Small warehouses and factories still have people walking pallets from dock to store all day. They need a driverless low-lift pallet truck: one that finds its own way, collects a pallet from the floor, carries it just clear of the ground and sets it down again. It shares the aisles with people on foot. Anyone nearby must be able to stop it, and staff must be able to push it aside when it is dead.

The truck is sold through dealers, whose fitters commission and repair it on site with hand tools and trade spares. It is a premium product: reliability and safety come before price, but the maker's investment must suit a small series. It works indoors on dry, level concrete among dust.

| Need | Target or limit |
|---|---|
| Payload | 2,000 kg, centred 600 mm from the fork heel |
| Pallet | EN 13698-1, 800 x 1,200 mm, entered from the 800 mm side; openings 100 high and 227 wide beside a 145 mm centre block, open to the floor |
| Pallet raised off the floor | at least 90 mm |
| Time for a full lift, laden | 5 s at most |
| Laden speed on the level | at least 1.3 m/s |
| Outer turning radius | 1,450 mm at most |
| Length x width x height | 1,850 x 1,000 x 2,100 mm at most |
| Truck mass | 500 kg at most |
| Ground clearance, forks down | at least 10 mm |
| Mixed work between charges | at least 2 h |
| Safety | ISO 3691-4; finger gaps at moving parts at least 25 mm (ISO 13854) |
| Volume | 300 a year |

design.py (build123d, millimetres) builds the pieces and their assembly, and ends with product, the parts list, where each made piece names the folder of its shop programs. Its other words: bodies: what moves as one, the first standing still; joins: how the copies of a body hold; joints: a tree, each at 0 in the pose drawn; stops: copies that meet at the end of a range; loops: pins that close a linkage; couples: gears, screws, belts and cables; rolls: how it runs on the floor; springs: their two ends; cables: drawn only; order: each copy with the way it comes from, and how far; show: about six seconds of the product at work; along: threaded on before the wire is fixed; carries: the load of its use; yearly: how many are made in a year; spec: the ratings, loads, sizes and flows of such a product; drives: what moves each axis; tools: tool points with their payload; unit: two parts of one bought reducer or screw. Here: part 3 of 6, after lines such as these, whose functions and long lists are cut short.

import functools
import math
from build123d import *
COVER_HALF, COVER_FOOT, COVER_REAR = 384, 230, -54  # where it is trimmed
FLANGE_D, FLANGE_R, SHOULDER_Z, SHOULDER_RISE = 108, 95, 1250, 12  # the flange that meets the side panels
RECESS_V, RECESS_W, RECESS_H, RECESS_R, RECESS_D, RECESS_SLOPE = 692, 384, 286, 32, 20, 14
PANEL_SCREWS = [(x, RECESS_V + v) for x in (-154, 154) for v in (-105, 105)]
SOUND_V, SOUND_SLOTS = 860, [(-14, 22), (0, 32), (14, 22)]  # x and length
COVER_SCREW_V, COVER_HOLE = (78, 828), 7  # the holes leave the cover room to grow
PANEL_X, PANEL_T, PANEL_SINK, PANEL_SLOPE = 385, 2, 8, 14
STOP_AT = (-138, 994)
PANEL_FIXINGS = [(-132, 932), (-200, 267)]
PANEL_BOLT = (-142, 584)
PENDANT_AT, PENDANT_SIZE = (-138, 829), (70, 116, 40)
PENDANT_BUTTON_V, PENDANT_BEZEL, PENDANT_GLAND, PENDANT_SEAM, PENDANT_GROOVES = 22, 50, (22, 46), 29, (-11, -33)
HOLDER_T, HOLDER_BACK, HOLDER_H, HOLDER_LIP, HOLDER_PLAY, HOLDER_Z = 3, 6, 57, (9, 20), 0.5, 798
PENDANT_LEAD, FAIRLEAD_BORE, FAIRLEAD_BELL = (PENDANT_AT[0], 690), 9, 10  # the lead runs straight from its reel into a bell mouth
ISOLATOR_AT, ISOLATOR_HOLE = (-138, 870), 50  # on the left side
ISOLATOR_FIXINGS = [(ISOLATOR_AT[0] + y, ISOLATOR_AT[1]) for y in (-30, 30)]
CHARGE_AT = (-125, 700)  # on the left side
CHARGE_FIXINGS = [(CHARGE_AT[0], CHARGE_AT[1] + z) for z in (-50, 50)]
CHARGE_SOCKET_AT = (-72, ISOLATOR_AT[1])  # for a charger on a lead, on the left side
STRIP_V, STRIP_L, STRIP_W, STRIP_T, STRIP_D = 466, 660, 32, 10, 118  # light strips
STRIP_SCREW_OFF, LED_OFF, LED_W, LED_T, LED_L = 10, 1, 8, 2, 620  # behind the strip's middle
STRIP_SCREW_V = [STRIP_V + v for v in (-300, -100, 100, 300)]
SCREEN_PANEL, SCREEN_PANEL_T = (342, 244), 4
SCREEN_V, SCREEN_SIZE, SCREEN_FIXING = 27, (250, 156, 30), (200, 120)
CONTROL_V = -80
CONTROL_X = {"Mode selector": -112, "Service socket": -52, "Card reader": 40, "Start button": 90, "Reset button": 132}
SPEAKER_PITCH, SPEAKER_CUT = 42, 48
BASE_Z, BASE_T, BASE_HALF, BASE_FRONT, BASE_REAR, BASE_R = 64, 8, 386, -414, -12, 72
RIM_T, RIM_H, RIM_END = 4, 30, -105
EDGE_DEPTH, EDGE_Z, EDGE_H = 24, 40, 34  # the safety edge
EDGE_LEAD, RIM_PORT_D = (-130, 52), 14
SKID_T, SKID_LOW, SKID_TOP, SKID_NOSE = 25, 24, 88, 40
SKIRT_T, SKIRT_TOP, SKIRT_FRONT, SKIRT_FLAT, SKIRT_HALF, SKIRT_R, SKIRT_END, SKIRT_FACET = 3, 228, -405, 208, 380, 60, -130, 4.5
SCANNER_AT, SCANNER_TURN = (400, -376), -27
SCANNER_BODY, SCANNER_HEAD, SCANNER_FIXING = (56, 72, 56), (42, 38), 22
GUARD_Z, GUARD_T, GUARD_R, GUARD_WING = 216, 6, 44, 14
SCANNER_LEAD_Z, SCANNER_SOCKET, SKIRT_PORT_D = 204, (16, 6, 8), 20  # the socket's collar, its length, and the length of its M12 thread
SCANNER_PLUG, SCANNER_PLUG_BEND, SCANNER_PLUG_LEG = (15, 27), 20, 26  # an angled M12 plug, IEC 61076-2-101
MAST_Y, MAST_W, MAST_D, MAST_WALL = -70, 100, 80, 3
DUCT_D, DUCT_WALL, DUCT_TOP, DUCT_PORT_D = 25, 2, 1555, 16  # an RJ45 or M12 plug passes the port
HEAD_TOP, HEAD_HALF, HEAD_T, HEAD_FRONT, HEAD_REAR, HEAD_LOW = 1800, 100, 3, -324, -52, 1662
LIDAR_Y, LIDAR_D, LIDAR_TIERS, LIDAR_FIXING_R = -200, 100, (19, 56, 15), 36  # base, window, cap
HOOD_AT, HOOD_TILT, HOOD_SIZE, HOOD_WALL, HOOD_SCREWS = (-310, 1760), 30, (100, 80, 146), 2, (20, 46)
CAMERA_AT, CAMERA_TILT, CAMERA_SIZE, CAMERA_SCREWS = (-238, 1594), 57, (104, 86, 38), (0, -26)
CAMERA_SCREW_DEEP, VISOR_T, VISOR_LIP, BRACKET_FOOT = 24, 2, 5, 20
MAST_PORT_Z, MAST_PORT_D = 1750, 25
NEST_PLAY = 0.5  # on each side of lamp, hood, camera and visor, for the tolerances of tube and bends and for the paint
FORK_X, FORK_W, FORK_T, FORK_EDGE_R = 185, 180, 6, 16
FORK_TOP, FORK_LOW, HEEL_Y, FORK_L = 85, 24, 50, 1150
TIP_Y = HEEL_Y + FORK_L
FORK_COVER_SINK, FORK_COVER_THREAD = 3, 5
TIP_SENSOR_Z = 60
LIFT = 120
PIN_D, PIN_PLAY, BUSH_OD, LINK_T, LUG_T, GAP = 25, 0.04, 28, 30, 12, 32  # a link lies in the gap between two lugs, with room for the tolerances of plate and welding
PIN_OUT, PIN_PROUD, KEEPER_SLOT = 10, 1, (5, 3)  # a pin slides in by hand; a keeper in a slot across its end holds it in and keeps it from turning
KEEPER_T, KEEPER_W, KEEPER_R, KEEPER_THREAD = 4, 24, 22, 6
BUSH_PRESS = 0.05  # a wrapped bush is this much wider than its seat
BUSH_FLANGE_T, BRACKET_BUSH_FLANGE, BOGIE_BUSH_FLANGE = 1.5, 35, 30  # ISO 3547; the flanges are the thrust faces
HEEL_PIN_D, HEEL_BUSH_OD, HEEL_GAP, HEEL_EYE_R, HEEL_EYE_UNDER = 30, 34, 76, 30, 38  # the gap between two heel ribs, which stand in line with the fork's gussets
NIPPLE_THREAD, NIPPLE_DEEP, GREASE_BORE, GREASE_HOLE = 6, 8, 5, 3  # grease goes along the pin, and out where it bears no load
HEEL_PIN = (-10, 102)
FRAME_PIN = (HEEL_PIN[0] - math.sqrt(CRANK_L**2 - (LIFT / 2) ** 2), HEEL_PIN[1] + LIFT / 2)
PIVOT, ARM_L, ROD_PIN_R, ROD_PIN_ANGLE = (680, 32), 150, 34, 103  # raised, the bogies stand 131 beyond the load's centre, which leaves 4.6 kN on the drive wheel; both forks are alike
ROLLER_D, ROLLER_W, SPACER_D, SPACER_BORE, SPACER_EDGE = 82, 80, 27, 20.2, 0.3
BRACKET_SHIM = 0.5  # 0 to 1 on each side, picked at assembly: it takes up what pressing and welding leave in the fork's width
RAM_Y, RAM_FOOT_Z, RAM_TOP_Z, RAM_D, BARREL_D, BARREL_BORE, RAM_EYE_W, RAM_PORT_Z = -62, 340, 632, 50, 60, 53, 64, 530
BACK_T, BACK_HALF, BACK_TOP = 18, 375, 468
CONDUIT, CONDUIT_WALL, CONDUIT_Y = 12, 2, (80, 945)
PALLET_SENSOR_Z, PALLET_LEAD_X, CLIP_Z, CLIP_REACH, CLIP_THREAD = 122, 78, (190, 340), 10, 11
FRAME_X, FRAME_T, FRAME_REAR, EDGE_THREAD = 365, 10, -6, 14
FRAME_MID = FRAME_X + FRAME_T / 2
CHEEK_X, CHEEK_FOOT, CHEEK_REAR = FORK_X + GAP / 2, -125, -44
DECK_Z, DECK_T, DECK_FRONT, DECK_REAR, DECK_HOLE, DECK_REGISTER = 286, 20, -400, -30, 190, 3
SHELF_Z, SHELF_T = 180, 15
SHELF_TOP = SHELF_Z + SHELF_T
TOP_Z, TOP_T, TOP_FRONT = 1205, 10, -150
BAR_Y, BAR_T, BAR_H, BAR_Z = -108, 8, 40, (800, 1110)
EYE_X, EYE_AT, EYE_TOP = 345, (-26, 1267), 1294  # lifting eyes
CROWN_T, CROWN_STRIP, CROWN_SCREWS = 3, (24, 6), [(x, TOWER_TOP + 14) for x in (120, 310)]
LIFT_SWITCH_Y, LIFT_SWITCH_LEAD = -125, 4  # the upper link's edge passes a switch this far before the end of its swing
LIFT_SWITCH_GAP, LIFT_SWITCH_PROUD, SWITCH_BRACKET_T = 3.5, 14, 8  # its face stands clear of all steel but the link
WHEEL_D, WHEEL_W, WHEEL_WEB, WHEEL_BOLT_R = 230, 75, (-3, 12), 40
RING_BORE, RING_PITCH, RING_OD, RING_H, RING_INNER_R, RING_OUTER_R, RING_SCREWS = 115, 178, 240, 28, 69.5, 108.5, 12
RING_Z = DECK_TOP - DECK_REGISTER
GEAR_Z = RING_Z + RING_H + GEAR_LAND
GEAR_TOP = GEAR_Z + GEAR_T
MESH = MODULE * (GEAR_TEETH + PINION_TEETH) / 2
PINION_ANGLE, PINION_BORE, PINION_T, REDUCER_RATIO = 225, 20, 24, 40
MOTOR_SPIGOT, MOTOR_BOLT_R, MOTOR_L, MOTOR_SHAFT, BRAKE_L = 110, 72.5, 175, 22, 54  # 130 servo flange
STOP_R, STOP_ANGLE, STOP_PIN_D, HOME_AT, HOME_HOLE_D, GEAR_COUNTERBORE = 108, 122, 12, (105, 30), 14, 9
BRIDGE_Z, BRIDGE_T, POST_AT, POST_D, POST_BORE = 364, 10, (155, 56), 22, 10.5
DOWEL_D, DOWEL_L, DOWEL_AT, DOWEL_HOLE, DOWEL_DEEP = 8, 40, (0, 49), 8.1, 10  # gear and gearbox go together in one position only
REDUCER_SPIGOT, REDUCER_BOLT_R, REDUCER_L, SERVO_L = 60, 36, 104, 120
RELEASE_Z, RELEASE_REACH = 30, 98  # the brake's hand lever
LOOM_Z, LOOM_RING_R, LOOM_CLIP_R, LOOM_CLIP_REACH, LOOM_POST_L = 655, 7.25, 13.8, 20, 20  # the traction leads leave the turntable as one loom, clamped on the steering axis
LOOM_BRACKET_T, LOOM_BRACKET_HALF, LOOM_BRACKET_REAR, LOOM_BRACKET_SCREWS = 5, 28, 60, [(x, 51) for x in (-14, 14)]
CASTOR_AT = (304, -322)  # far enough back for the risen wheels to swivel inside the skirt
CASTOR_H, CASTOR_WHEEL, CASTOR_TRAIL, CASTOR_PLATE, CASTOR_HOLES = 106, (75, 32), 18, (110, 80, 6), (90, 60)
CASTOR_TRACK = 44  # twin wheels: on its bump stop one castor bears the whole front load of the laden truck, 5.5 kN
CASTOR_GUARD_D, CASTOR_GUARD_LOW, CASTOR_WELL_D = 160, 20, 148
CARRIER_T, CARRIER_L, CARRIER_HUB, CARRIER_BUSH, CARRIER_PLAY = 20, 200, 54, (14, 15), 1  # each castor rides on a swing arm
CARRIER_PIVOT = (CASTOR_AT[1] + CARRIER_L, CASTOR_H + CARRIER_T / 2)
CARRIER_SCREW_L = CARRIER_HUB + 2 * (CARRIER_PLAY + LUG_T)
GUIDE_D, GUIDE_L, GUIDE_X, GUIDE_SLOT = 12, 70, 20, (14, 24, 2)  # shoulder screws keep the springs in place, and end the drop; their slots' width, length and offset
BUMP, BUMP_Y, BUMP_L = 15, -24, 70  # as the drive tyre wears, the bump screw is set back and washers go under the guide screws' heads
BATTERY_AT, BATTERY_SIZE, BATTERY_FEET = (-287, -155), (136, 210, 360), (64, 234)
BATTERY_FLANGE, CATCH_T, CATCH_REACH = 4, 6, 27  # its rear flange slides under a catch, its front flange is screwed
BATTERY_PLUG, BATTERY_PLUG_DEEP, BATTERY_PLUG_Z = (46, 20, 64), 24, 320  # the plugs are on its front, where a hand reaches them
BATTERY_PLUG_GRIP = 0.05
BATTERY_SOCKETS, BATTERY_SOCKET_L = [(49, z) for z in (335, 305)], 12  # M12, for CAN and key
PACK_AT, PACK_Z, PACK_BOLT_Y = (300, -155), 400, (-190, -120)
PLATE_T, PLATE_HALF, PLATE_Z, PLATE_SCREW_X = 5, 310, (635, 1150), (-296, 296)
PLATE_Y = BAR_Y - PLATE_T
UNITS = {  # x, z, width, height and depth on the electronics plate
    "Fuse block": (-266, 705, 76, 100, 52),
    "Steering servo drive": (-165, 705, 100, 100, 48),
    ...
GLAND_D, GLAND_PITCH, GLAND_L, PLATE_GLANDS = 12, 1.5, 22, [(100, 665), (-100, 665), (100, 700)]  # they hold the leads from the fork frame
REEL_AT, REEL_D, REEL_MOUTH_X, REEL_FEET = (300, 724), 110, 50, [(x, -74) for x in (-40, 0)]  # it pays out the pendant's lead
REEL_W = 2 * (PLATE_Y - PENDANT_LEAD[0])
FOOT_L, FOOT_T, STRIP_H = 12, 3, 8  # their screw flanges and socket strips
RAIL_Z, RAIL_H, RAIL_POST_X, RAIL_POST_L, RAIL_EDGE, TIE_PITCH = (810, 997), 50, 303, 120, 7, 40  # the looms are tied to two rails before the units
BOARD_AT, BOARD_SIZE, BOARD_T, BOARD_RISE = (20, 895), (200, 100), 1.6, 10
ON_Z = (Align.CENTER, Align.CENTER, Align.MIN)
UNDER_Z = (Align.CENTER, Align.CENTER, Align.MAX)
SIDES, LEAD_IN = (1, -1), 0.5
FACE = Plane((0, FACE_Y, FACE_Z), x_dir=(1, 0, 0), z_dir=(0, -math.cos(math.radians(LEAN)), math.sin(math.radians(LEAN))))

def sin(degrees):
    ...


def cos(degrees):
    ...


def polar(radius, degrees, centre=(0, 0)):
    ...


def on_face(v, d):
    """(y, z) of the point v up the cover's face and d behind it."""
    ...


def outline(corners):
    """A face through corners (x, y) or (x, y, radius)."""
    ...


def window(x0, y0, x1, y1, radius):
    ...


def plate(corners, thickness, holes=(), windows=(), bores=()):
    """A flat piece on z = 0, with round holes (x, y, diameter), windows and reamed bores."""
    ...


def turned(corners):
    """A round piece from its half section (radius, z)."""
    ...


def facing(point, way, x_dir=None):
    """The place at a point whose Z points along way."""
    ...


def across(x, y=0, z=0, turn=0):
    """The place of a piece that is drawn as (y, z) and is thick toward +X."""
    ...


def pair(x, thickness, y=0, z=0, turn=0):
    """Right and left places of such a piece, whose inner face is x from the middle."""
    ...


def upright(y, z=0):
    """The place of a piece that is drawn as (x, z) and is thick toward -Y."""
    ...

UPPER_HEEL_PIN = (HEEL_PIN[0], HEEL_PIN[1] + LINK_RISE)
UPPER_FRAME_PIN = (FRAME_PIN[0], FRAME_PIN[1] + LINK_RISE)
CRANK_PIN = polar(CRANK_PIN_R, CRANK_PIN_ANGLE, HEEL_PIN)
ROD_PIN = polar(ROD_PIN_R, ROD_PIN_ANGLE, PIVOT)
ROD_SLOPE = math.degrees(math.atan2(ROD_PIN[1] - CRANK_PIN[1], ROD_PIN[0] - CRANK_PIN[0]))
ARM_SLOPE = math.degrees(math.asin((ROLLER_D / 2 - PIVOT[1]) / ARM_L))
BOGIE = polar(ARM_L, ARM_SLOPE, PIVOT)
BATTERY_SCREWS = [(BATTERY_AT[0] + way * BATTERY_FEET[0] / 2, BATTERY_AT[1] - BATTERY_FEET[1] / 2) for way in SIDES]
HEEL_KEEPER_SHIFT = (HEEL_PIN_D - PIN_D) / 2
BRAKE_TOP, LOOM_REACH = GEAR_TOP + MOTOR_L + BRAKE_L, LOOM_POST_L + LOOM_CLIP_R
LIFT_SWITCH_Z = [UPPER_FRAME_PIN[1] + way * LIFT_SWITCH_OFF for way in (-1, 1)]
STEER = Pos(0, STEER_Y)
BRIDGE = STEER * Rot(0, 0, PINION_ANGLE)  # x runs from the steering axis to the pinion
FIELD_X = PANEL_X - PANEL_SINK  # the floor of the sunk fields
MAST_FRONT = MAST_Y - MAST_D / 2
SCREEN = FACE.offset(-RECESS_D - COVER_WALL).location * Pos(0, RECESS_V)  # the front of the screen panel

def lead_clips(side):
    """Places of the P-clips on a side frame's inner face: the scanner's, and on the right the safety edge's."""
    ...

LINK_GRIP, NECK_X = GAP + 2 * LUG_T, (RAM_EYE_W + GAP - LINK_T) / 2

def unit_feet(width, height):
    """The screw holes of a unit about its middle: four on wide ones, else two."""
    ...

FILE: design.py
def make_traction_stator():
    """Z = 0 is the face of its flange."""
    with BuildPart() as stator:
        with BuildSketch():
            Rectangle(130, 130)
            Circle(83, mode=Mode.INTERSECT)
            with PolarLocations(MOTOR_BOLT_R, 4, 45):
                Circle(4.5, mode=Mode.SUBTRACT)
        extrude(amount=12)
        add(turned([(0, -5), (MOTOR_SPIGOT / 2, -5), (MOTOR_SPIGOT / 2, 5), (62, 5), (62, MOTOR_L, 4), (0, MOTOR_L)]))
        with Locations((0, -72, MOTOR_L - 40)):  # power and signal sockets
            Box(50, 34, 44)
        add(turned([(0, -5), (MOTOR_SHAFT / 2 + 0.05, -5), (MOTOR_SHAFT / 2 + 0.05, 29.9), (36.5, 29.9), (36.5, 140.1), (9.55, 140.1), (9.55, MOTOR_L), (0, MOTOR_L)]), mode=Mode.SUBTRACT)
    return stator.part


def make_traction_rotor():
    r, end = MOTOR_SHAFT / 2, -58
    with BuildPart() as rotor:
        add(turned([(0, end), (r - 1, end), (r, end + 1), (r, 30), (36, 30), (36, 140), (9.5, 140), (9.5, MOTOR_L + 14), (40, MOTOR_L + 14), (40, MOTOR_L + 20), (5, MOTOR_L + 20), (5, MOTOR_L + BRAKE_L + 14), (0, MOTOR_L + BRAKE_L + 14)]))
        with Locations((r, 0, end + 15)):  # its key
            Box(5, 6, 24)
    return rotor.part


def make_traction_brake():
    """With the cover off, its lever is thrown past centre to push a dead truck; a switch under the lever locks the drives out."""
    with BuildPart() as brake:
        add(turned([(9.6, 0), (63.5, 0), (63.5, BRAKE_L, 2), (5.1, BRAKE_L), (5.1, 20.3), (41, 20.3), (41, 13.7), (9.6, 13.7)]))
        with Locations(across(58, 0, RELEASE_Z)):  # the lever is drawn as part of the brake
            Box(30, 28, 16, align=ON_Z)
            add(turned([(0, 0), (5, 0), (5, RELEASE_REACH - 72), (8, RELEASE_REACH - 72, 2), (8, RELEASE_REACH - 58, 6), (0, RELEASE_REACH - 58)]))
        with Locations(*[(*p, BRAKE_L) for p in LOOM_BRACKET_SCREWS]):
            Cylinder(2.5, 10, align=UNDER_Z, mode=Mode.SUBTRACT)
    return brake.part


def make_traction_encoder():
    return turned([(5.1, 0), (30, 0), (30, 28, 4), (0, 28), (0, 15), (5.1, 15)])


def make_slewing_outer_ring():
    p, h, c = RING_PITCH / 2, 8, RING_H / 2
    with BuildPart() as ring:
        add(turned([(p + 0.25, 0), (RING_OD / 2 - 1, 0), (RING_OD / 2, 1), (RING_OD / 2, RING_H), (p + 0.25, RING_H), (p + 0.25, c + h), (p + 0.25 + h, c), (p + 0.25, c - h)]))
        with Locations((0, 0, RING_H)):
            with PolarLocations(RING_OUTER_R, RING_SCREWS):
                CounterBoreHole(4.5, 7, 8.6)
    return ring.part


def make_slewing_inner_ring():
    p, h, c = RING_PITCH / 2, 8, RING_H / 2
    with BuildPart() as ring:  # the row of crossed rollers is drawn as one ridge
        add(turned([(RING_BORE / 2, 0), (p - 0.25, 0), (p - 0.25, c - h), (p + 0.1, c - h), (p + 0.1 + h, c), (p + 0.1, c + h), (p - 0.25, c + h), (p - 0.25, RING_H), (RING_BORE / 2, RING_H)]))
        with PolarLocations(RING_INNER_R, RING_SCREWS):
            Hole(4.5)
    return ring.part


PINION_Z = GEAR_Z - 1
REDUCER_Z = BRIDGE_Z + BRIDGE_T


def make_reducer_case():
    """Z = 0 is the face of its flange."""
    with BuildPart() as case:
        add(turned([(12.55, -4), (REDUCER_SPIGOT / 2, -4), (REDUCER_SPIGOT / 2, 0), (42, 0), (42, 20), (40, 22), (40, REDUCER_L, 3), (12.1, REDUCER_L), (12.1, 71), (32.5, 71), (32.5, 29.9), (12.55, 29.9)]))
        with PolarLocations(REDUCER_BOLT_R, 4, 45):
            Cylinder(3, 13, align=ON_Z, mode=Mode.SUBTRACT)
    return case.part


def make_reducer_output():
    end, r = PINION_Z + 0.5 - REDUCER_Z, PINION_BORE / 2 - 0.005
    with BuildPart() as shaft:
        add(turned([(3, end), (r - 0.5, end), (r, end + 0.5), (r, end + PINION_T - 0.5), (12.5, end + PINION_T - 0.5), (12.5, 30), (32, 30), (32, 70), (0, 70), (0, end + 18), (3, end + 18)]))
        with BuildSketch(Plane.YZ.offset(PINION_BORE / 2 - 3.5)):
            with Locations((0, PINION_Z + PINION_T / 2 - REDUCER_Z)):
                SlotOverall(20, 5.97, rotation=90)  # keyway DIN 6885, P9
        extrude(amount=6, mode=Mode.SUBTRACT)
    return shaft.part


def make_reducer_input():
    return turned([(0, 70.5), (12, 70.5), (12, REDUCER_L - 1), (7, REDUCER_L - 1), (7, 76), (0, 76)])


def make_pinion_key():
    with BuildPart() as key:
        with BuildSketch():
            SlotOverall(20, 6)
        extrude(amount=6)
        chamfer(key.faces().sort_by(Axis.Z)[0].edges() + key.faces().sort_by(Axis.Z)[-1].edges(), 0.3)
    return key.part


def make_steering_stator():
    with BuildPart() as stator:
        with BuildSketch():
            RectangleRounded(60, 60, 10)
        extrude(amount=SERVO_L)
        add(turned([(0, 0), (7.05, 0), (7.05, 19.9), (17.4, 19.9), (17.4, 85.1), (0, 85.1)]), mode=Mode.SUBTRACT)
        with Locations((0, 0, SERVO_L)):  # power and encoder sockets
            Box(36, 36, 8, align=ON_Z)
    return stator.part


def make_steering_rotor():
    return turned([(0, -26), (7, -26), (7, 20), (17, 20), (17, 85), (0, 85)])


# ================================================================ bought: hydraulics, rollers, castors
def ram_eye():
    with BuildPart() as eye:
        with Locations(across(0)):
            Cylinder(22, RAM_EYE_W)
    return eye.part


def make_ram_barrel():
    """The origin is its foot pin.."""
    top, port = RAM_TOP_Z - RAM_FOOT_Z - 40, RAM_PORT_Z - RAM_FOOT_Z
    with BuildPart() as barrel:
        add(ram_eye())
        add(turned([(0, 10), (20, 10), (BARREL_D / 2, 32), (BARREL_D / 2, top, 2), (RAM_D / 2 + 0.05, top), (RAM_D / 2 + 0.05, top - 40), (BARREL_BORE / 2, top - 40), (BARREL_BORE / 2, 42), (0, 42)]))
        with Locations((0, -BARREL_D / 2 - 12, port)):  # G1/4 elbow with a hose-burst valve
            Box(22, 30, 22)
        with Locations(across(0)):
            Cylinder(PIN_D / 2 + 0.05, 2 * RAM_EYE_W, mode=Mode.SUBTRACT)
    return barrel.part


def make_ram_plunger():
    """The origin is its top pin. Its collar ends the stroke.."""
    foot = RAM_FOOT_Z + 42 - RAM_TOP_Z
    collar = -80 - LIFT
    with BuildPart() as plunger:
        add(ram_eye())
        add(turned([(0, foot), (BARREL_BORE / 2 - 0.1, foot), (BARREL_BORE / 2 - 0.1, collar), (RAM_D / 2, collar), (RAM_D / 2, -30), (18, -24), (18, -10), (0, -10)]))
        with Locations(across(0)):
            Cylinder(PIN_D / 2 + 0.05, 2 * RAM_EYE_W, mode=Mode.SUBTRACT)
    return plunger.part


def make_power_pack():
    """Tank below, valve block in the middle, motor above.."""
    half = FRAME_X - PACK_AT[0]
    with BuildPart() as pack:
        Box(2 * half, 130, 60)
        add(turned([(0, -170), (58, -170, 14), (58, -30), (0, -30)]))
        add(turned([(0, 30), (54, 30), (54, 170, 8), (30, 170), (30, 186, 4), (0, 186)]))
        with Locations(upright(-65)):  # lowering valve
            Cylinder(19, 50, align=ON_Z)
        with Locations((14 - half, 50, 30)):  # G1/4 pressure port
            Cylinder(10, 20, align=ON_Z)
        with Locations(*[facing((half, y - PACK_AT[1], 0), (1, 0, 0)) for y in PACK_BOLT_Y]):
            Cylinder(5, 20, align=UNDER_Z, mode=Mode.SUBTRACT)
    return pack.part


def make_load_roller():
    r, w = ROLLER_D / 2, ROLLER_W / 2
    seat = 46.98 / 2  # N7 for the 6204
    return turned([(seat, -w), (r, -w, 4), (r, w, 4), (seat, w), (seat, w - 14), (20, w - 14), (20, 14 - w), (seat, 14 - w)])


def make_bearing_outer():  # 6204-2RS; balls and seals are drawn as part of this ring
    return turned([(14.4, 0), (23.2, 0), (23.5, 0.3), (23.5, 13.7), (23.2, 14), (14.4, 14)])


def make_bearing_inner():
    return turned(window(10, 0, 14.3, 14, 0))


@functools.cache
def make_bush(bore, seat, length):
    a, b = bore / 2, (seat + BUSH_PRESS) / 2
    return turned([(a + 0.3, 0), (b - 0.3, 0), (b, 0.8), (b, length - 0.8), (b - 0.3, length), (a + 0.3, length), (a, length - 0.3), (a, 0.3)])


@functools.cache
def make_flanged_bush(bore, seat, length, flange):
    """Its barrel stands on z = 0, its flange lies below."""
    a, b = bore / 2, (seat + BUSH_PRESS) / 2
    return turned([(a, -BUSH_FLANGE_T, 1.5), (flange / 2, -BUSH_FLANGE_T), (flange / 2, 0), (b, 0), (b, length - 0.8), (b - 0.3, length), (a + 0.3, length), (a, length - 0.3)])


def make_grease_nipple():
    """DIN 71412 C. Its hexagon stands on z = 0, its head points along +X."""
    with BuildPart() as nipple:
        with BuildSketch():
            RegularPolygon(4.5, 6, major_radius=False, rotation=30)
        extrude(amount=12.5)
        Cylinder(NIPPLE_THREAD / 2, 5.5, align=UNDER_Z)
        add(across(0, 0, 8) * turned([(0, 0), (3, 0), (3, 5), (2.45, 6), (2.45, 7.3), (3.25, 8.3), (3.25, 9.4), (1.6, 12), (0, 12)]))
    return nipple.part


def make_flush_nipple():
    """DIN 3405 A, with a funnel for a pointed nozzle. Its hexagon stands on z = 0."""
    with BuildPart() as nipple:
        with BuildSketch():
            RegularPolygon(3.5, 6, major_radius=False)
        extrude(amount=3)
        Cylinder(NIPPLE_THREAD / 2, 6, align=UNDER_Z)
        with Locations((0, 0, 3)):
            Cone(1, 2.5, 1.5, align=UNDER_Z, mode=Mode.SUBTRACT)
    return nipple.part


def make_castor_plate():
    """Z = 0 is the top of its plate.."""
    wide, long, thick = CASTOR_PLATE
    with BuildPart() as top:
        add(Pos(0, 0, -thick) * plate(window(-wide / 2, -long / 2, wide / 2, long / 2, 8), thick, [(*p, 9) for p in corners_of(CASTOR_HOLES)]))
        add(turned([(0, -thick), (0, -26), (12, -26), (12, -23.1), (8, -23.1), (8, -14), (32, -14), (32, -thick)]))
    return top.part


def make_castor_fork():
    """Its web runs down between the two wheels."""
    axle, hub = CASTOR_WHEEL[0] / 2 - CASTOR_H, CASTOR_WHEEL[1] / 2 - 2.8
    inner, outer = CASTOR_TRACK / 2 - hub, CASTOR_TRACK / 2 + hub
    half_axle = [(11, inner), (7.5, inner), (7.5, outer), (11, outer), (11, outer + 2.5), (0, outer + 2.5)]
    with BuildPart() as fork:
        with BuildSketch(Plane.YZ):
            add(outline([(-28, -23), (CASTOR_TRAIL - 12, axle - 16, 14), (CASTOR_TRAIL + 16, axle - 16, 14), (30, -23)]))
        extrude(amount=5, both=True)
        add(across(0, CASTOR_TRAIL, axle) * turned([*half_axle, *[(r, -z) for r, z in half_axle[::-1]]]))
        add(turned(window(0, -23, 32, -14.1, 0)))
        add(turned([(0, -26.5), (12.5, -26.5), (12.5, -23), (8.1, -23), (8.1, 0), (0, 0)]), mode=Mode.SUBTRACT)
    return fork.part


def make_castor_wheel():
    r, w = CASTOR_WHEEL[0] / 2, CASTOR_WHEEL[1] / 2
    return turned([(7.55, 3 - w), (r - 12, 3 - w), (r - 12, -w), (r, -w, 4), (r, w, 4), (r - 12, w), (r - 12, w - 3), (7.55, w - 3)])

# ================================================================ bought: sensors and controls
def make_safety_edge():
    x, y, r = BASE_HALF + RIM_T, BASE_FRONT - RIM_T, BASE_R + RIM_T
    half = [(0, 0), (EDGE_DEPTH - 6, 0, 6), (EDGE_DEPTH, 8, 6), (EDGE_DEPTH - 3, 16, 2), (EDGE_DEPTH, 23, 5), (EDGE_DEPTH - 8, EDGE_H, 8), (0, EDGE_H)]
    with BuildPart() as edge:
        with BuildLine() as path:
            FilletPolyline((x, RIM_END, EDGE_Z), (x, y, EDGE_Z), (-x, y, EDGE_Z), (-x, RIM_END, EDGE_Z), radius=r)
        with BuildSketch(Plane((x, RIM_END, EDGE_Z), x_dir=(1, 0, 0), z_dir=(0, -1, 0))):
            add(outline(half))
        sweep(path=path.line)
    return edge.part


def make_corner_scanner():
    """It hangs under z = 0 and looks along +X."""
    deep, wide, high = SCANNER_BODY
    with BuildPart() as scanner:
        with BuildSketch():
            RectangleRounded(deep, wide, 20)
        extrude(amount=-high)
        r, low = SCANNER_HEAD[0] / 2, -high - SCANNER_HEAD[1]
        add(turned([(0, low), (r, low, 3), (r, low + 6), (r - 1.5, low + 6), (r, -high - 5), (r + 4, -high - 5), (r + 4, -high), (0, -high)]))
        with Locations(*[(0, side * SCANNER_FIXING) for side in SIDES]):
            Hole(2, 12)
        with Locations(facing((-deep / 2, 0, SCANNER_LEAD_Z - GUARD_Z), (-1, 0, 0))):  # its M12 socket reaches through the skirt
            Cylinder(SCANNER_SOCKET[0] / 2, SCANNER_SOCKET[1], align=ON_Z)
            Cylinder(6, sum(SCANNER_SOCKET[1:]), align=ON_Z)
    return scanner.part


def make_scanner_plug():
    """Its nut's face is z = 0, and its leg points along +X.."""
    r, long = SCANNER_PLUG[0] / 2, SCANNER_PLUG[1]
    with BuildPart() as plug:
        add(turned([(6, 0), (r, 0), (r, 11), (r - 1, 11), (r - 1, long, 3), (0, long), (0, SCANNER_SOCKET[2]), (6, SCANNER_SOCKET[2])]))
        with Locations(across(0, 0, SCANNER_PLUG_BEND)):
            Cone(5.5, 4, SCANNER_PLUG_LEG, align=ON_Z)
    return plug.part


def make_lidar_base():
    r, h = LIDAR_D / 2, LIDAR_TIERS[0]
    with BuildPart() as base:
        add(turned([(0, 0), (r, 0), (r, h, 1), (0, h)]))
        with PolarLocations(LIDAR_FIXING_R, 4, 45):
            Cylinder(2, 10, align=ON_Z, mode=Mode.SUBTRACT)
    return base.part


def make_lidar_window():
    return turned(window(0, 0, LIDAR_D / 2 - 2, LIDAR_TIERS[1], 0))


def make_lidar_cap():
    return turned([(0, 0), (LIDAR_D / 2 - 1, 0), (LIDAR_D / 2 - 1, LIDAR_TIERS[2], 5), (0, LIDAR_TIERS[2])])


def make_spot_lamp():
    wide, high = HOOD_SIZE[0] - 2 * (HOOD_WALL + NEST_PLAY), HOOD_SIZE[1] - 2 * HOOD_WALL - 2
    with BuildPart() as lamp:
        with BuildSketch(Plane.XY.offset(4)):
            RectangleRounded(wide, high, 10)
        extrude(amount=70)
        with Locations((0, 0, 74)):
            Cone(30, 24, 6, align=ON_Z)
        with Locations(*[facing((side * wide / 2, 0, z), (side, 0, 0)) for side in SIDES for z in HOOD_SCREWS]):
            Cylinder(3, 12, align=UNDER_Z, mode=Mode.SUBTRACT)
    return lamp.part


def make_camera():
    """Z = 0 is its face."""
    wide, high, deep = CAMERA_SIZE
    with BuildPart() as camera:
        with BuildSketch():
            RectangleRounded(wide, high, 6)
        extrude(amount=-deep)
        with GridLocations(28, 0, 3, 1):  # lenses
            Hole(8, 1)
        with Locations(*[facing((side * wide / 2, v, -CAMERA_SCREW_DEEP), (side, 0, 0)) for side in SIDES for v in CAMERA_SCREWS]):
            Cylinder(2, 10, align=UNDER_Z, mode=Mode.SUBTRACT)
    return camera.part


def make_touch_screen():
    with BuildPart() as screen:
        with BuildSketch():
            RectangleRounded(*SCREEN_SIZE[:2], 3)
        extrude(amount=SCREEN_SIZE[2])
        with Locations((0, 0, SCREEN_SIZE[2])):
            Box(217, 136, 1, mode=Mode.SUBTRACT)  # the active area of a 10.1 inch screen
        Box(70, 30, 12, align=UNDER_Z)
        with GridLocations(*SCREEN_FIXING, 2, 2):
            Cylinder(2, 10, align=ON_Z, mode=Mode.SUBTRACT)
    return screen.part


def panel_control(wide, high, radius, rise, hollow=None):
    """A control for a 22.3 hole: its front stands on z = 0, its M22 barrel points down."""
    with BuildPart() as control:
        with BuildSketch():
            if wide == high:
                Circle(wide / 2)
            else:
                RectangleRounded(wide, high, radius)
        extrude(amount=rise)
        fillet(control.edges().group_by(Axis.Z)[-1], 1)
        if hollow:
            with Locations((0, 0, rise)):
                Box(*hollow, mode=Mode.SUBTRACT)
        Cylinder(11, 24, align=UNDER_Z)
    return control.part


def make_mode_selector():
    return panel_control(44, 44, 0, 16)


def make_service_socket():
    return panel_control(38, 27, 5, 5, (14, 7, 8))


def make_charge_socket():  # with its cap on
    return panel_control(28, 28, 0, 14)


def make_card_reader():
    return panel_control(72, 27, 10, 3)


def make_start_button():
    return panel_control(26, 26, 0, 5)


def make_reset_button():
    with BuildPart() as button:
        add(panel_control(25, 25, 0, 2))
        Cylinder(9, 5, align=ON_Z)
    return button.part


@functools.cache
def make_panel_nut():
    with BuildPart() as nut:
        with BuildSketch():
            Circle(14.5)
            with PolarLocations(14.5, 12):
                Circle(1.4, mode=Mode.SUBTRACT)
            Circle(11, mode=Mode.SUBTRACT)
        extrude(amount=6)
    return nut.part


def make_stop_body():
    return turned([(0, -44), (10.5, -44), (10.5, -14), (11, -14), (11, 0), (15, 0), (15, 26, 1.5), (9, 26), (9, 18), (0, 18)])


def make_stop_head():
    return turned([(0, 22), (8.9, 22), (8.9, 31), (19, 31, 1.5), (19, 50, 4), (0, 51)])


def make_pendant():
    """Z = 0 is its back."""
    wide, high, deep = PENDANT_SIZE
    with BuildPart() as pendant:
        with BuildSketch():
            RectangleRounded(wide, high, 5)
        extrude(amount=deep)
        fillet(pendant.edges().group_by(Axis.Z)[-1] + pendant.edges().group_by(Axis.Z)[0], 2.5)
        with BuildSketch(Plane.XY.offset(PENDANT_SEAM)):  # the seam of its lid
            Rectangle(2 * wide, 2 * high)
            RectangleRounded(wide - 1.6, high - 1.6, 4.2, mode=Mode.SUBTRACT)
        extrude(amount=1, mode=Mode.SUBTRACT)
        with Locations(*[(0, v, deep) for v in PENDANT_GROOVES]):
            Box(wide, 2.5, 2, mode=Mode.SUBTRACT)
        with BuildSketch(Plane.XY.offset(deep)):  # the button's bezel, and four keys
            with Locations((0, PENDANT_BUTTON_V)):
                RectangleRounded(PENDANT_BEZEL, PENDANT_BEZEL, 3)
            with Locations((0, PENDANT_GROOVES[1])):
                with GridLocations(28, 22, 2, 2):
                    RectangleRounded(22, 14, 2)
        extrude(amount=2)
        with Locations((0, PENDANT_BUTTON_V, deep)):
            Cylinder(8, 8, mode=Mode.SUBTRACT)
        with Locations(upright(-high / 2, deep / 2)):
            Cylinder(PENDANT_GLAND[0] / 2, PENDANT_GLAND[1], align=ON_Z)
    return pendant.part


def make_cable_reel():
    """Z = 0 is the back of its flange."""
    (left, y), (right, _), r = *REEL_FEET, REEL_D / 2
    with BuildPart() as reel:
        add(plate(window(left - 10, y - 10, right + 10, 0, 8), 3, [(*p, 5.5) for p in REEL_FEET]))
        add(turned([(0, 0), (r, 0), (r, REEL_W, 6), (0, REEL_W)]))
        with Locations((REEL_MOUTH_X / 2, PENDANT_LEAD[1] - REEL_AT[1], REEL_W / 2)):  # the lead's mouth
            Box(REEL_MOUTH_X, 14, 20)
    return reel.part


def make_fairlead():
    """Its bell stands on z = 0, its M22 barrel points down.."""
    r, bell = FAIRLEAD_BORE / 2, FAIRLEAD_BELL
    return turned([(r, -14, 4), (11, -14), (11, 0), (r + bell + 3, 0), (r + bell + 3, 6, 2), (r, 6, bell)])


def make_isolator():
    """Z = 0 is the back of its flange.."""
    with BuildPart() as isolator:
        with BuildSketch():
            RectangleRounded(74, 74, 8)
        extrude(amount=14)
        with BuildSketch(Plane.XY.offset(14)):  # its handle
            SlotOverall(60, 16, rotation=90)
        extrude(amount=20)
        Cylinder(ISOLATOR_HOLE / 2 - 1, 40, align=UNDER_Z)
        with Locations(*[(y - ISOLATOR_AT[0], 0) for y, _ in ISOLATOR_FIXINGS]):
            Cylinder(2.5, 12, align=ON_Z, mode=Mode.SUBTRACT)
    return isolator.part


def make_pendant_button():
    return turned([(0, -4), (7.95, -4), (7.95, 4), (14, 4), (14, 12, 3), (0, 12)])


def make_led_tape():
    return plate(window(-LED_L / 2, -LED_W / 2, LED_L / 2, LED_W / 2, 1), LED_T)


def make_loudspeaker():
    with BuildPart() as speaker:
        add(plate(window(-26, -26, 26, 26, 5), 2, [(a * SPEAKER_PITCH / 2, b * SPEAKER_PITCH / 2, 3.4) for a in SIDES for b in SIDES]))
        add(turned([(0, -32), (20, -32), (20, -18), (14, -18), (23.5, 0), (0, 0)]))
        add(turned([(0, -7), (7, -9), (21, 2), (0, 2)]), mode=Mode.SUBTRACT)
    return speaker.part


@functools.cache
def make_m12_sensor():
    """Its face is z = 0, its M12 x 1 barrel and plug stand behind.."""
    return turned([(0, 0), (5.5, 0), (6, 0.5), (6, 34), (5, 34), (5, 42), (0, 42)])


def make_antenna():
    return turned([(0, -12), (6, -12), (6, 0), (11, 0), (11, 14), (7, 20), (6, 84, 4), (0, 84)])


def make_charge_contacts():
    with BuildPart() as block:
        with BuildSketch():
            RectangleRounded(56, 130, 8)
        extrude(amount=14)
        with Locations((0, 0, 14)):
            with GridLocations(0, 62, 1, 2):
                Box(40, 44, 3, align=ON_Z)
        Cylinder(12, 10, align=UNDER_Z)
        with Locations(*[(0, z - CHARGE_AT[1]) for _, z in CHARGE_FIXINGS]):
            Cylinder(2.5, 12, align=ON_Z, mode=Mode.SUBTRACT)
    return block.part


# ================================================================ bought: supply and electronics
def make_battery():
    wide, deep, high = BATTERY_SIZE
    feet, flange = [(x - BATTERY_AT[0], y - BATTERY_AT[1], 9) for x, y in BATTERY_SCREWS], BATTERY_FEET[0] / 2 + 12
    with BuildPart() as battery:
        add(plate(window(-flange, -deep / 2 - 22, flange, deep / 2 + 22, 6), BATTERY_FLANGE, feet))
        with BuildSketch():
            RectangleRounded(wide, deep, 8)
        extrude(amount=high)
        with Locations(upright(-deep / 2, BATTERY_PLUG_Z)):  # power socket
            Box(*BATTERY_PLUG[:2], BATTERY_PLUG_DEEP, align=UNDER_Z, mode=Mode.SUBTRACT)
        with Locations(*[upright(-deep / 2) * Pos(p) for p in BATTERY_SOCKETS]):
            Cylinder(6, BATTERY_SOCKET_L, align=ON_Z)
        with Locations((0, -deep / 2, high - 120)):  # grip
            Box(90, 30, 26, mode=Mode.SUBTRACT)
    return battery.part


def make_battery_plug():
    """Its nose is z = 0."""
    wide, high, long = BATTERY_PLUG
    with BuildPart() as plug:
        Box(wide + BATTERY_PLUG_GRIP, high, long, align=ON_Z)
        chamfer(plug.edges().group_by(Axis.Z)[0], 1)
        with Locations((0, 0, long - 16)):  # grip
            Box(wide + 4, high, 6)
    return plug.part


def make_unit(name):
    """A housed unit on z = 0, with a screw flange and a strip of keyed sockets at top and bottom; those that run warm have fins."""
    _, _, wide, high, deep = UNITS[name]
    with BuildPart() as unit:
        add(plate(window(-wide / 2, -high / 2 - FOOT_L, wide / 2, high / 2 + FOOT_L, 3), FOOT_T, [(*p, 4.5) for p in unit_feet(wide, high)]))
        Box(wide, high, deep, align=ON_Z)
        with Locations((0, 0, 8)):
            Box(wide - 28, high + 2 * STRIP_H, deep - 10, align=ON_Z)
        if "contactor" in name:
            with Locations((0, 0, deep)):
                Cylinder(wide / 2 - 6, 14, align=ON_Z)
        elif "Converter" in name or "computer" in name:
            with Locations((0, 0, deep)):
                with GridLocations(10, 0, wide // 10 - 1, 1):
                    Box(3, high, 8, align=ON_Z)
    return unit.part


# ================================================================ bought: fasteners
HEADS = {"ISO4762": {3: (5.5, 3, 2.5), 4: (7, 4, 3), 6: (10, 6, 5), 8: (13, 8, 6), 10: (16, 10, 8), 12: (18, 12, 10)},
         "ISO7380": {3: (5.7, 1.65, 2), 4: (7.6, 2.2, 2.5), 5: (9.5, 2.75, 3), 6: (10.5, 3.3, 4), 10: (17.5, 5.5, 6)},
         "ISO4017": {10: (18.5, 6.4, 16)}}  # diameter, height, key
PITCH = {3: 0.5, 4: 0.7, 5: 0.8, 6: 1, 8: 1.25, 10: 1.5, 12: 1.75}
SCREWS = {
    "Cover screw": ("ISO7380", 5, 16), "Rear wall screw": ("ISO7380", 5, 12), "Holder screw": ("ISO7380", 5, 12),
    "Side panel screw": ("ISO7380", 6, 12), "Skirt screw": ("ISO7380", 6, 12), "Skirt side screw": ("ISO7380", 6, 16), "Lamp screw": ("ISO7380", 6, 16),
    "Contact block screw": ("ISO7380", 5, 12), "Plate screw": ("ISO7380", 6, 12), "Side panel bolt": ("ISO7380", 10, 16), "Power pack screw": ("ISO7380", 10, 25),
    "Screen panel screw": ("ISO7380", 4, 8), "Screen screw": ("ISO7380", 4, 10), "Clip screw": ("ISO7380", 4, 10), "Unit screw": ("ISO7380", 4, 8),
    "Scanner screw": ("ISO7380", 4, 16), "Lidar screw": ("ISO7380", 4, 12), "Camera screw": ("ISO7380", 4, 12),
    "Keeper screw": ("ISO7380", KEEPER_THREAD, 12), "Rail screw": ("ISO7380", 6, 12), "Reel screw": ("ISO7380", 5, 8), "Isolator screw": ("ISO7380", 5, 12),
    "Speaker screw": ("ISO7380", 3, 6), "Board screw": ("ISO7380", 3, 6), "Fork cover screw": ("ISO7380", FORK_COVER_THREAD, 8),
    "Small skirt screw": ("ISO7380", 3, 12), "Crown screw": ("ISO7380", 5, 10), "Loom bracket screw": ("ISO7380", 5, 12), "Loom screw": ("ISO7380", 6, 10),
    "Castor screw": ("ISO4762", 8, 20), "Pinion screw": ("ISO4762", 6, 16), "Reducer screw": ("ISO4762", 6, 20),
    "Mast screw": ("ISO4762", 8, 20), "Battery screw": ("ISO4762", 8, 20), "Motor screw": ("ISO4762", 8, 30),
    "Outer ring screw": ("ISO4762", 8, 35), "Inner ring screw": ("ISO4762", 8, 55),
    "Bump stop screw": ("ISO4017", 10, BUMP_L), "Bridge screw": ("ISO4762", 10, 90), "Wheel screw": ("ISO4762", 12, 35),
}


@functools.cache
def make_screw(standard, d, length):
    across_head, high, key = HEADS[standard][d]
    r = across_head / 2
    head = [(r, 0.9 * high), (0.9 * r, high)] if standard != "ISO7380" else [(r, 0.15 * high), (0.8 * r, 0.65 * high, high), (0.45 * r, high)]
    with BuildPart() as screw:
        add(turned([(0, -length), (d / 2 - 0.5, -length), (d / 2, 0.5 - length), (d / 2, 0), (r, 0), *head, (0, high)]))
        with BuildSketch(Plane.XY.offset(high)):
            RegularPolygon(key / 2, 6, major_radius=False)
        if standard == "ISO4017":
            extrude(amount=-high - length, mode=Mode.INTERSECT)
        else:
            extrude(amount=-0.55 * high, mode=Mode.SUBTRACT)
    return screw.part


@functools.cache
def make_tapping_screw():
    return turned([(0, -9.5), (0.3, -9.5), (1.45, -7.2), (1.45, 0), (2.8, 0), (2.8, 2.4, 1), (0, 2.4)])


def make_shoulder_screw(length):
    with BuildPart() as screw:
        add(turned([(0, -16), (4, -16), (5, -15), (5, -3), (4, -3), (4, 0), (GUIDE_D / 2 - 0.02, 0), (GUIDE_D / 2 - 0.02, length), (9, length), (9, length + 8, 0.7), (0, length + 8)]))
        with BuildSketch(Plane.XY.offset(length + 8)):
            RegularPolygon(3, 6, major_radius=False)
        extrude(amount=-5, mode=Mode.SUBTRACT)
    return screw.part


@functools.cache
def make_nut(d, flats, high):
    with BuildPart() as nut:
        with BuildSketch():
            RegularPolygon(flats / 2, 6, major_radius=False)
            Circle(d / 2, mode=Mode.SUBTRACT)
        extrude(amount=high)
    return nut.part


def make_dowel():
    return turned([(0, 0), (DOWEL_D / 2 - 0.8, 0), (DOWEL_D / 2, 0.8), (DOWEL_D / 2, DOWEL_L - 0.8), (DOWEL_D / 2 - 0.8, DOWEL_L), (0, DOWEL_L)])


def make_spring_pin(d, length, wall):  # it is sold 0.4 to 0.8 oversize, and drawn as it sits in its hole
    r, half = d / 2, length / 2
    with BuildPart() as pin:
        add(turned([(r - wall, -half), (r - wall / 2, -half), (r, wall - half), (r, half - wall), (r - wall / 2, half), (r - wall, half)]))
        Box(d, 0.16 * d, 2 * length, align=(Align.MIN, Align.CENTER, Align.CENTER), mode=Mode.SUBTRACT)
    return pin.part


GROMMETS = {"Duct grommet": (DUCT_PORT_D, 11, 3), "Mast grommet": (MAST_PORT_D, 19, MAST_WALL)}  # hole, bore, wall


def make_grommet(hole, inside, wall):
    """It lines a hole in a wall from z = 0 up.."""
    r, lip = hole / 2, 0.6 * hole
    return turned([(inside / 2, -2), (lip, -2, 0.8), (lip, 0), (r, 0), (r, wall), (lip, wall), (lip, wall + 2, 0.8), (inside / 2, wall + 2)])


def make_rim_bush():
    """Its flange lies on the rim's inner face at z = 0. Its ribs are drawn at the hole's size"""
    return turned([(3, -1.5), (RIM_PORT_D / 2 + 2, -1.5), (RIM_PORT_D / 2 + 2, 0), (RIM_PORT_D / 2, 0), (RIM_PORT_D / 2, RIM_T - 0.5, 0.5), (3, RIM_T - 0.5)])


@functools.cache
def make_cable_gland():
    """Its shoulder is z = 0.."""
    with BuildPart() as gland:
        with BuildSketch():
            RegularPolygon(7.5, 6, major_radius=False)
        extrude(amount=GLAND_L - 8)
        add(turned([(0, -8), (GLAND_D / 2, -8), (GLAND_D / 2, 0), (7.4, 0), (7.4, GLAND_L, 4), (0, GLAND_L)]))
        Cylinder(2.05, 3 * GLAND_L, mode=Mode.SUBTRACT)
    return gland.part


def make_conduit_bush():
    """Its flange lies on the tube's end at z = 0. Its ribs are drawn at the tube's inside size"""
    with BuildPart() as bush:
        with BuildSketch():
            RectangleRounded(CONDUIT - 0.5, CONDUIT - 0.5, 2 * CONDUIT_WALL)
        extrude(amount=2)
        with BuildSketch():
            RectangleRounded(CONDUIT - 2 * CONDUIT_WALL, CONDUIT - 2 * CONDUIT_WALL, CONDUIT_WALL)
        extrude(amount=-8)
        Cylinder(2.25, 20, mode=Mode.SUBTRACT)
    return bush.part


def make_cable_clip(d):
    """It lies on z = 0."""
    with BuildPart() as clip:
        with BuildSketch(Plane.XZ):
            add(outline(window(-CLIP_REACH - 5, 0, 0, 2, 0)))
            with Locations((0, d / 2 + 1.5)):
                Circle(d / 2 + 1.3)
                Circle(d / 2 + 0.05, mode=Mode.SUBTRACT)
        extrude(amount=5, both=True)
        with Locations((-CLIP_REACH, 0)):
            Hole(2.2)
    return clip.part


def make_loom_clip(d):
    """It lies on z = 0."""
    with BuildPart() as clip:
        with BuildSketch(Plane.XZ):
            add(outline(window(-LOOM_CLIP_REACH - 7.5, 0, 0, 2, 0)))
            with Locations((0, LOOM_CLIP_R)):
                Circle(LOOM_CLIP_R - 0.1)
                Circle(d / 2, mode=Mode.SUBTRACT)
        extrude(amount=7.5, both=True)
        with Locations((-LOOM_CLIP_REACH, 0)):
            Hole(3.2)
    return clip.part


def make_lamp_shim():
    """Its thickness is picked to fill the gap between lamp and hood.."""
    return turned(window(3.05, 0, 6, NEST_PLAY, 0))


def make_bracket_shim():
    return turned(window(PIN_D / 2 + 0.05, 0, BRACKET_BUSH_FLANGE / 2, BRACKET_SHIM, 0))


def make_pinion_washer():
    return turned(window(3.3, 0, 14, 3, 0))


@functools.cache
def make_standoff(d, flats, length):
    with BuildPart() as standoff:
        with BuildSketch():
            RegularPolygon(flats / 2, 6, major_radius=False)
        extrude(amount=length)
        Cylinder(d / 2, 6, align=UNDER_Z)
        with Locations((0, 0, length)):
            Hole(d / 2, 2 * d)
    return standoff.part


# ================================================================ where each copy lies
def both_ways(place, thickness):
    """Places of a flat piece that is drawn for the right side, and is turned over for the left."""
    return [place, place * Pos(0, 0, thickness) * Rot(0, 180, 0)]


def outward(x, points, sides=SIDES):
    """Places at (y, z) points, x from the middle, whose Z points away from the middle."""
    return [facing((side * x, *p), (side, 0, 0)) for p in points for side in sides]


def into_forks(offset, point, way):
    """Places in both forks, offset to both sides of each fork's middle, whose Z points away from that middle (way 1) or toward it (-1)."""
    return [facing((side * FORK_X + out * offset, *point), (out * way, 0, 0)) for side in SIDES for out in SIDES]


def in_forks(offset, length, point, turn=0):
    """Places in both forks, on both sides of each fork's middle."""
    return [Pos(side * FORK_X) * p for side in SIDES for p in pair(offset, length, *point, turn)]


def on_axis(x, point, turn, side):
    """The place of a pin at (y, z), x from the middle: its Z points away from the middle, and its X is turned up from +Y."""
    return facing((side * x, *point), (side, 0, 0), (0, cos(turn), sin(turn)))


def circle(place, radius, count, first=0):
    return [place * Pos(polar(radius, first + 360 * k / count)) for k in range(count)]


def corners_of(size):
    return [(a * size[0] / 2, b * size[1] / 2) for a in SIDES for b in SIDES]


def raised(places, z):
    return [p * Pos(0, 0, z) for p in places]


def reversed_at(places, z=0):
    return [p * Pos(0, 0, z) * Rot(180, 0, 0) for p in places]


HERE = [Location()]
LINK_X, LUG_X = FORK_X - LINK_T / 2, FORK_X - GAP / 2 - LUG_T
FRAME_PINS, HEEL_PINS, ROD_PINS = [FRAME_PIN, UPPER_FRAME_PIN], [HEEL_PIN, UPPER_HEEL_PIN], [CRANK_PIN, ROD_PIN]
RIB_X = FORK_X - HEEL_GAP / 2 - LUG_T
RAM_PINS = [(RAM_Y, RAM_FOOT_Z), (RAM_Y, RAM_TOP_Z)]
RODS = [across(side * FORK_X, *CRANK_PIN, ROD_SLOPE) for side in SIDES]
LINK_PIN_PLACES = [on_axis(LUG_X, p, turn, side) for p, turn in zip(FRAME_PINS, (90, -90)) for side in SIDES]  # X points to the keeper
ROD_PIN_PLACES = [on_axis(LUG_X, p, turn, side) for p, turn in zip(ROD_PINS, (ROD_SLOPE, ARM_SLOPE)) for side in SIDES]
HEEL_PIN_PLACES = [on_axis(RIB_X, p, 0, side) for p in HEEL_PINS for side in SIDES]
RAM_PIN_PLACES = [on_axis(-NECK_X - LUG_T, p, turn, 1) for p, turn in zip(RAM_PINS, (90, -90))]
KEPT_PINS = LINK_PIN_PLACES + ROD_PIN_PLACES + HEEL_PIN_PLACES + RAM_PIN_PLACES
KEEPERS = [p * Pos(HEEL_KEEPER_SHIFT * (p in HEEL_PIN_PLACES), 0, -KEEPER_T) for p in KEPT_PINS]
NIPPLES = ([on_axis(LUG_X + LINK_GRIP + PIN_PROUD, p, turn, side) for p, turn in zip(ROD_PINS, (-90, 90)) for side in SIDES]  # toward the floor, the roller window or the front
           + [on_axis(PIN_OUT - RIB_X, p, turn, -side) for p, turn in zip(HEEL_PINS, (-90, 180)) for side in SIDES])
PIVOT_PINS = [on_axis(FORK_X, PIVOT, ARM_SLOPE, side) for side in SIDES]
BOGIE_PINS = [on_axis(FORK_X, BOGIE, ARM_SLOPE, side) for side in SIDES]
CASTORS = [Pos(side * CASTOR_AT[0], CASTOR_AT[1], CASTOR_H) for side in SIDES]
GUIDES = [c * Pos(side * GUIDE_X, 0, CARRIER_T) for c in CASTORS for side in SIDES]
CARRIER_SCREWS = outward(CASTOR_AT[0] - CARRIER_SCREW_L / 2, [CARRIER_PIVOT])
LEAD_CLIPS = lead_clips(1) + lead_clips(-1)
SCANNERS = [Pos(side * SCANNER_AT[0], SCANNER_AT[1], GUARD_Z) * Rot(0, 0, 90 - side * (90 - SCANNER_TURN)) for side in SIDES]
SCANNER_PLUGS = [p * facing((-SCANNER_BODY[0] / 2 - SCANNER_SOCKET[1], 0, SCANNER_LEAD_Z - GUARD_Z), (-1, 0, 0), (0, 0, 1)) for p in SCANNERS]
STRIPS = [facing((side * PANEL_X, *on_face(STRIP_V, STRIP_D)), (side, 0, 0), FACE.y_dir) for side in SIDES]
SPEAKER = SCREEN * Pos(0, SOUND_V - RECESS_V)
CONTROLS = {name: [SCREEN * Pos(x, CONTROL_V)] for name, x in CONTROL_X.items()}
PENDANT = across(FIELD_X + HOLDER_BACK + HOLDER_PLAY, *PENDANT_AT)
BRACKETS = facing((0, MAST_FRONT, CAMERA_AT[1]), (0, 1, 0), (-1, 0, 0))
LIDAR = Pos(0, LIDAR_Y, HEAD_TOP)
WHEEL = STEER * across(0, 0, WHEEL_D / 2)
RING = STEER * Pos(0, 0, RING_Z)
MOTOR = STEER * Pos(0, 0, GEAR_TOP)
REDUCER = BRIDGE * Pos(MESH, 0, REDUCER_Z)
PINION = BRIDGE * Pos(MESH, 0, PINION_Z)
PLATE = upright(PLATE_Y)
BOARD = PLATE * Pos(*BOARD_AT, BOARD_RISE)
REEL = PLATE * Pos(REEL_AT)
BRAKE = STEER * Pos(0, 0, BRAKE_TOP)
BATTERY_FRONT = upright(BATTERY_AT[1] - BATTERY_SIZE[1] / 2, SHELF_TOP) * Pos(BATTERY_AT[0])
LOOM_CLIPS = [STEER * upright(LOOM_CLIP_R, LOOM_Z), *[PLATE * Pos(0, z, RAIL_POST_L + PLATE_T + LOOM_POST_L) for z in RAIL_Z]]  # on the turntable and on both rails
SWITCH_GAP = 2
SWITCHES = {  # each with the depth at which its nut lies
    "Lift switch": ([facing((LINK_X - LIFT_SWITCH_GAP, LIFT_SWITCH_Y, z), (-1, 0, 0)) for z in LIFT_SWITCH_Z], LIFT_SWITCH_PROUD + SWITCH_BRACKET_T),
    "Home switch": ([BRIDGE * Pos(*HOME_AT, GEAR_TOP + SWITCH_GAP)], REDUCER_Z - GEAR_TOP - SWITCH_GAP),
    "Fork tip sensor": ([Pos(side * FORK_X) * upright(TIP_Y, TIP_SENSOR_Z) for side in SIDES], FORK_T),
    "Pallet sensor": ([upright(HEEL_Y, PALLET_SENSOR_Z)], BACK_T),
}

PLACES = {
    # drive frame
    "Base plate": [Pos(0, 0, BASE_Z)],
    "Bumper rim": HERE,
    "Skid": pair(BASE_HALF, SKID_T),
    "Castor guard": raised(CASTORS, CASTOR_GUARD_LOW - CASTOR_H),
    "Cheek": pair(CHEEK_X, LUG_T),
    "Front tie": [upright(SKIRT_FRONT + SKIRT_T + BAR_T)],
    "Deck": [Pos(0, 0, DECK_Z)],
    "Deck beam": [upright(RAM_Y + DECK_T / 2)],
    "Pivot lug": pair(LUG_X, LUG_T, *FRAME_PIN) + pair(LUG_X, LUG_T, *UPPER_FRAME_PIN, 180),
    "Ram lug": pair(NECK_X, LUG_T, *RAM_PINS[0]),
    "Switch bracket": [across(LINK_X - LIFT_SWITCH_GAP - LIFT_SWITCH_PROUD - SWITCH_BRACKET_T, LIFT_SWITCH_Y)],
    "Castor lug": [Pos(side * CASTOR_AT[0]) * p for side in SIDES for p in pair(CARRIER_HUB / 2 + CARRIER_PLAY, LUG_T, *CARRIER_PIVOT)],
    "Shelf": both_ways(Pos(0, 0, SHELF_Z), SHELF_T),
    "Battery catch": [Pos(BATTERY_AT[0], 0, SHELF_TOP + BATTERY_FLANGE + 0.5)],
    "Side frame": pair(FRAME_X, FRAME_T),
    "Bay wall": both_ways(upright(BASE_REAR), 3),
    "Cross bar": [upright(BAR_Y + BAR_T, z) for z in BAR_Z],
    "Top plate": [Pos(0, 0, TOP_Z)],
    "Lifting eye": pair(EYE_X, TOP_T),

    "Crown strip": both_ways(upright(COVER_REAR + 1), CROWN_STRIP[1]),
    # covers and what they carry
    "Front cover": HERE,
    "Crown plate": both_ways(upright(COVER_REAR + 1 + CROWN_T), CROWN_T),
    "Crown screw": [facing((side * x, COVER_REAR + 1 + CROWN_T, z), (0, 1, 0)) for side in SIDES for x, z in CROWN_SCREWS],
    "Cover screw": [FACE.offset(-FLANGE_D).location * Pos(side * FRAME_MID, v) for side in SIDES for v in COVER_SCREW_V],
    "Screen panel": raised([SCREEN], -SCREEN_PANEL_T),
    "Screen panel screw": [FACE.offset(-RECESS_D).location * Pos(p) for p in PANEL_SCREWS],
    "Touch screen": [SCREEN * Pos(0, SCREEN_V)],
    "Screen screw": reversed_at([SCREEN * Pos(x, SCREEN_V + v) for x, v in corners_of(SCREEN_FIXING)], -SCREEN_PANEL_T),
    **CONTROLS,
    "Panel nut": reversed_at(sum(CONTROLS.values(), []), -SCREEN_PANEL_T) + reversed_at(outward(FIELD_X, [STOP_AT]) + outward(FIELD_X, [PENDANT_LEAD], [1]) + outward(FIELD_X, [CHARGE_SOCKET_AT], [-1]), -PANEL_T),
    "Loudspeaker": [SPEAKER],
    "Speaker screw": [SPEAKER * Pos(*p, 2) for p in corners_of((SPEAKER_PITCH, SPEAKER_PITCH))],
    "Right side panel": HERE,
    "Left side panel": HERE,
    "Side panel screw": outward(FIELD_X, PANEL_FIXINGS),
    "Side panel bolt": outward(FIELD_X, [PANEL_BOLT]),
    "Light strip": STRIPS[:1],
    "Left light strip": STRIPS[1:],
    "LED tape": [p * Pos(0, -side * LED_OFF) for side, p in zip(SIDES, STRIPS)],
    "Strip screw": reversed_at(outward(PANEL_X - PANEL_T, [on_face(v, STRIP_D + STRIP_SCREW_OFF) for v in STRIP_SCREW_V])),
    "Stop button body": outward(FIELD_X, [STOP_AT]),
    "Stop button head": outward(FIELD_X, [STOP_AT]),
    "Pendant holder": [across(FIELD_X, *PENDANT_AT)],
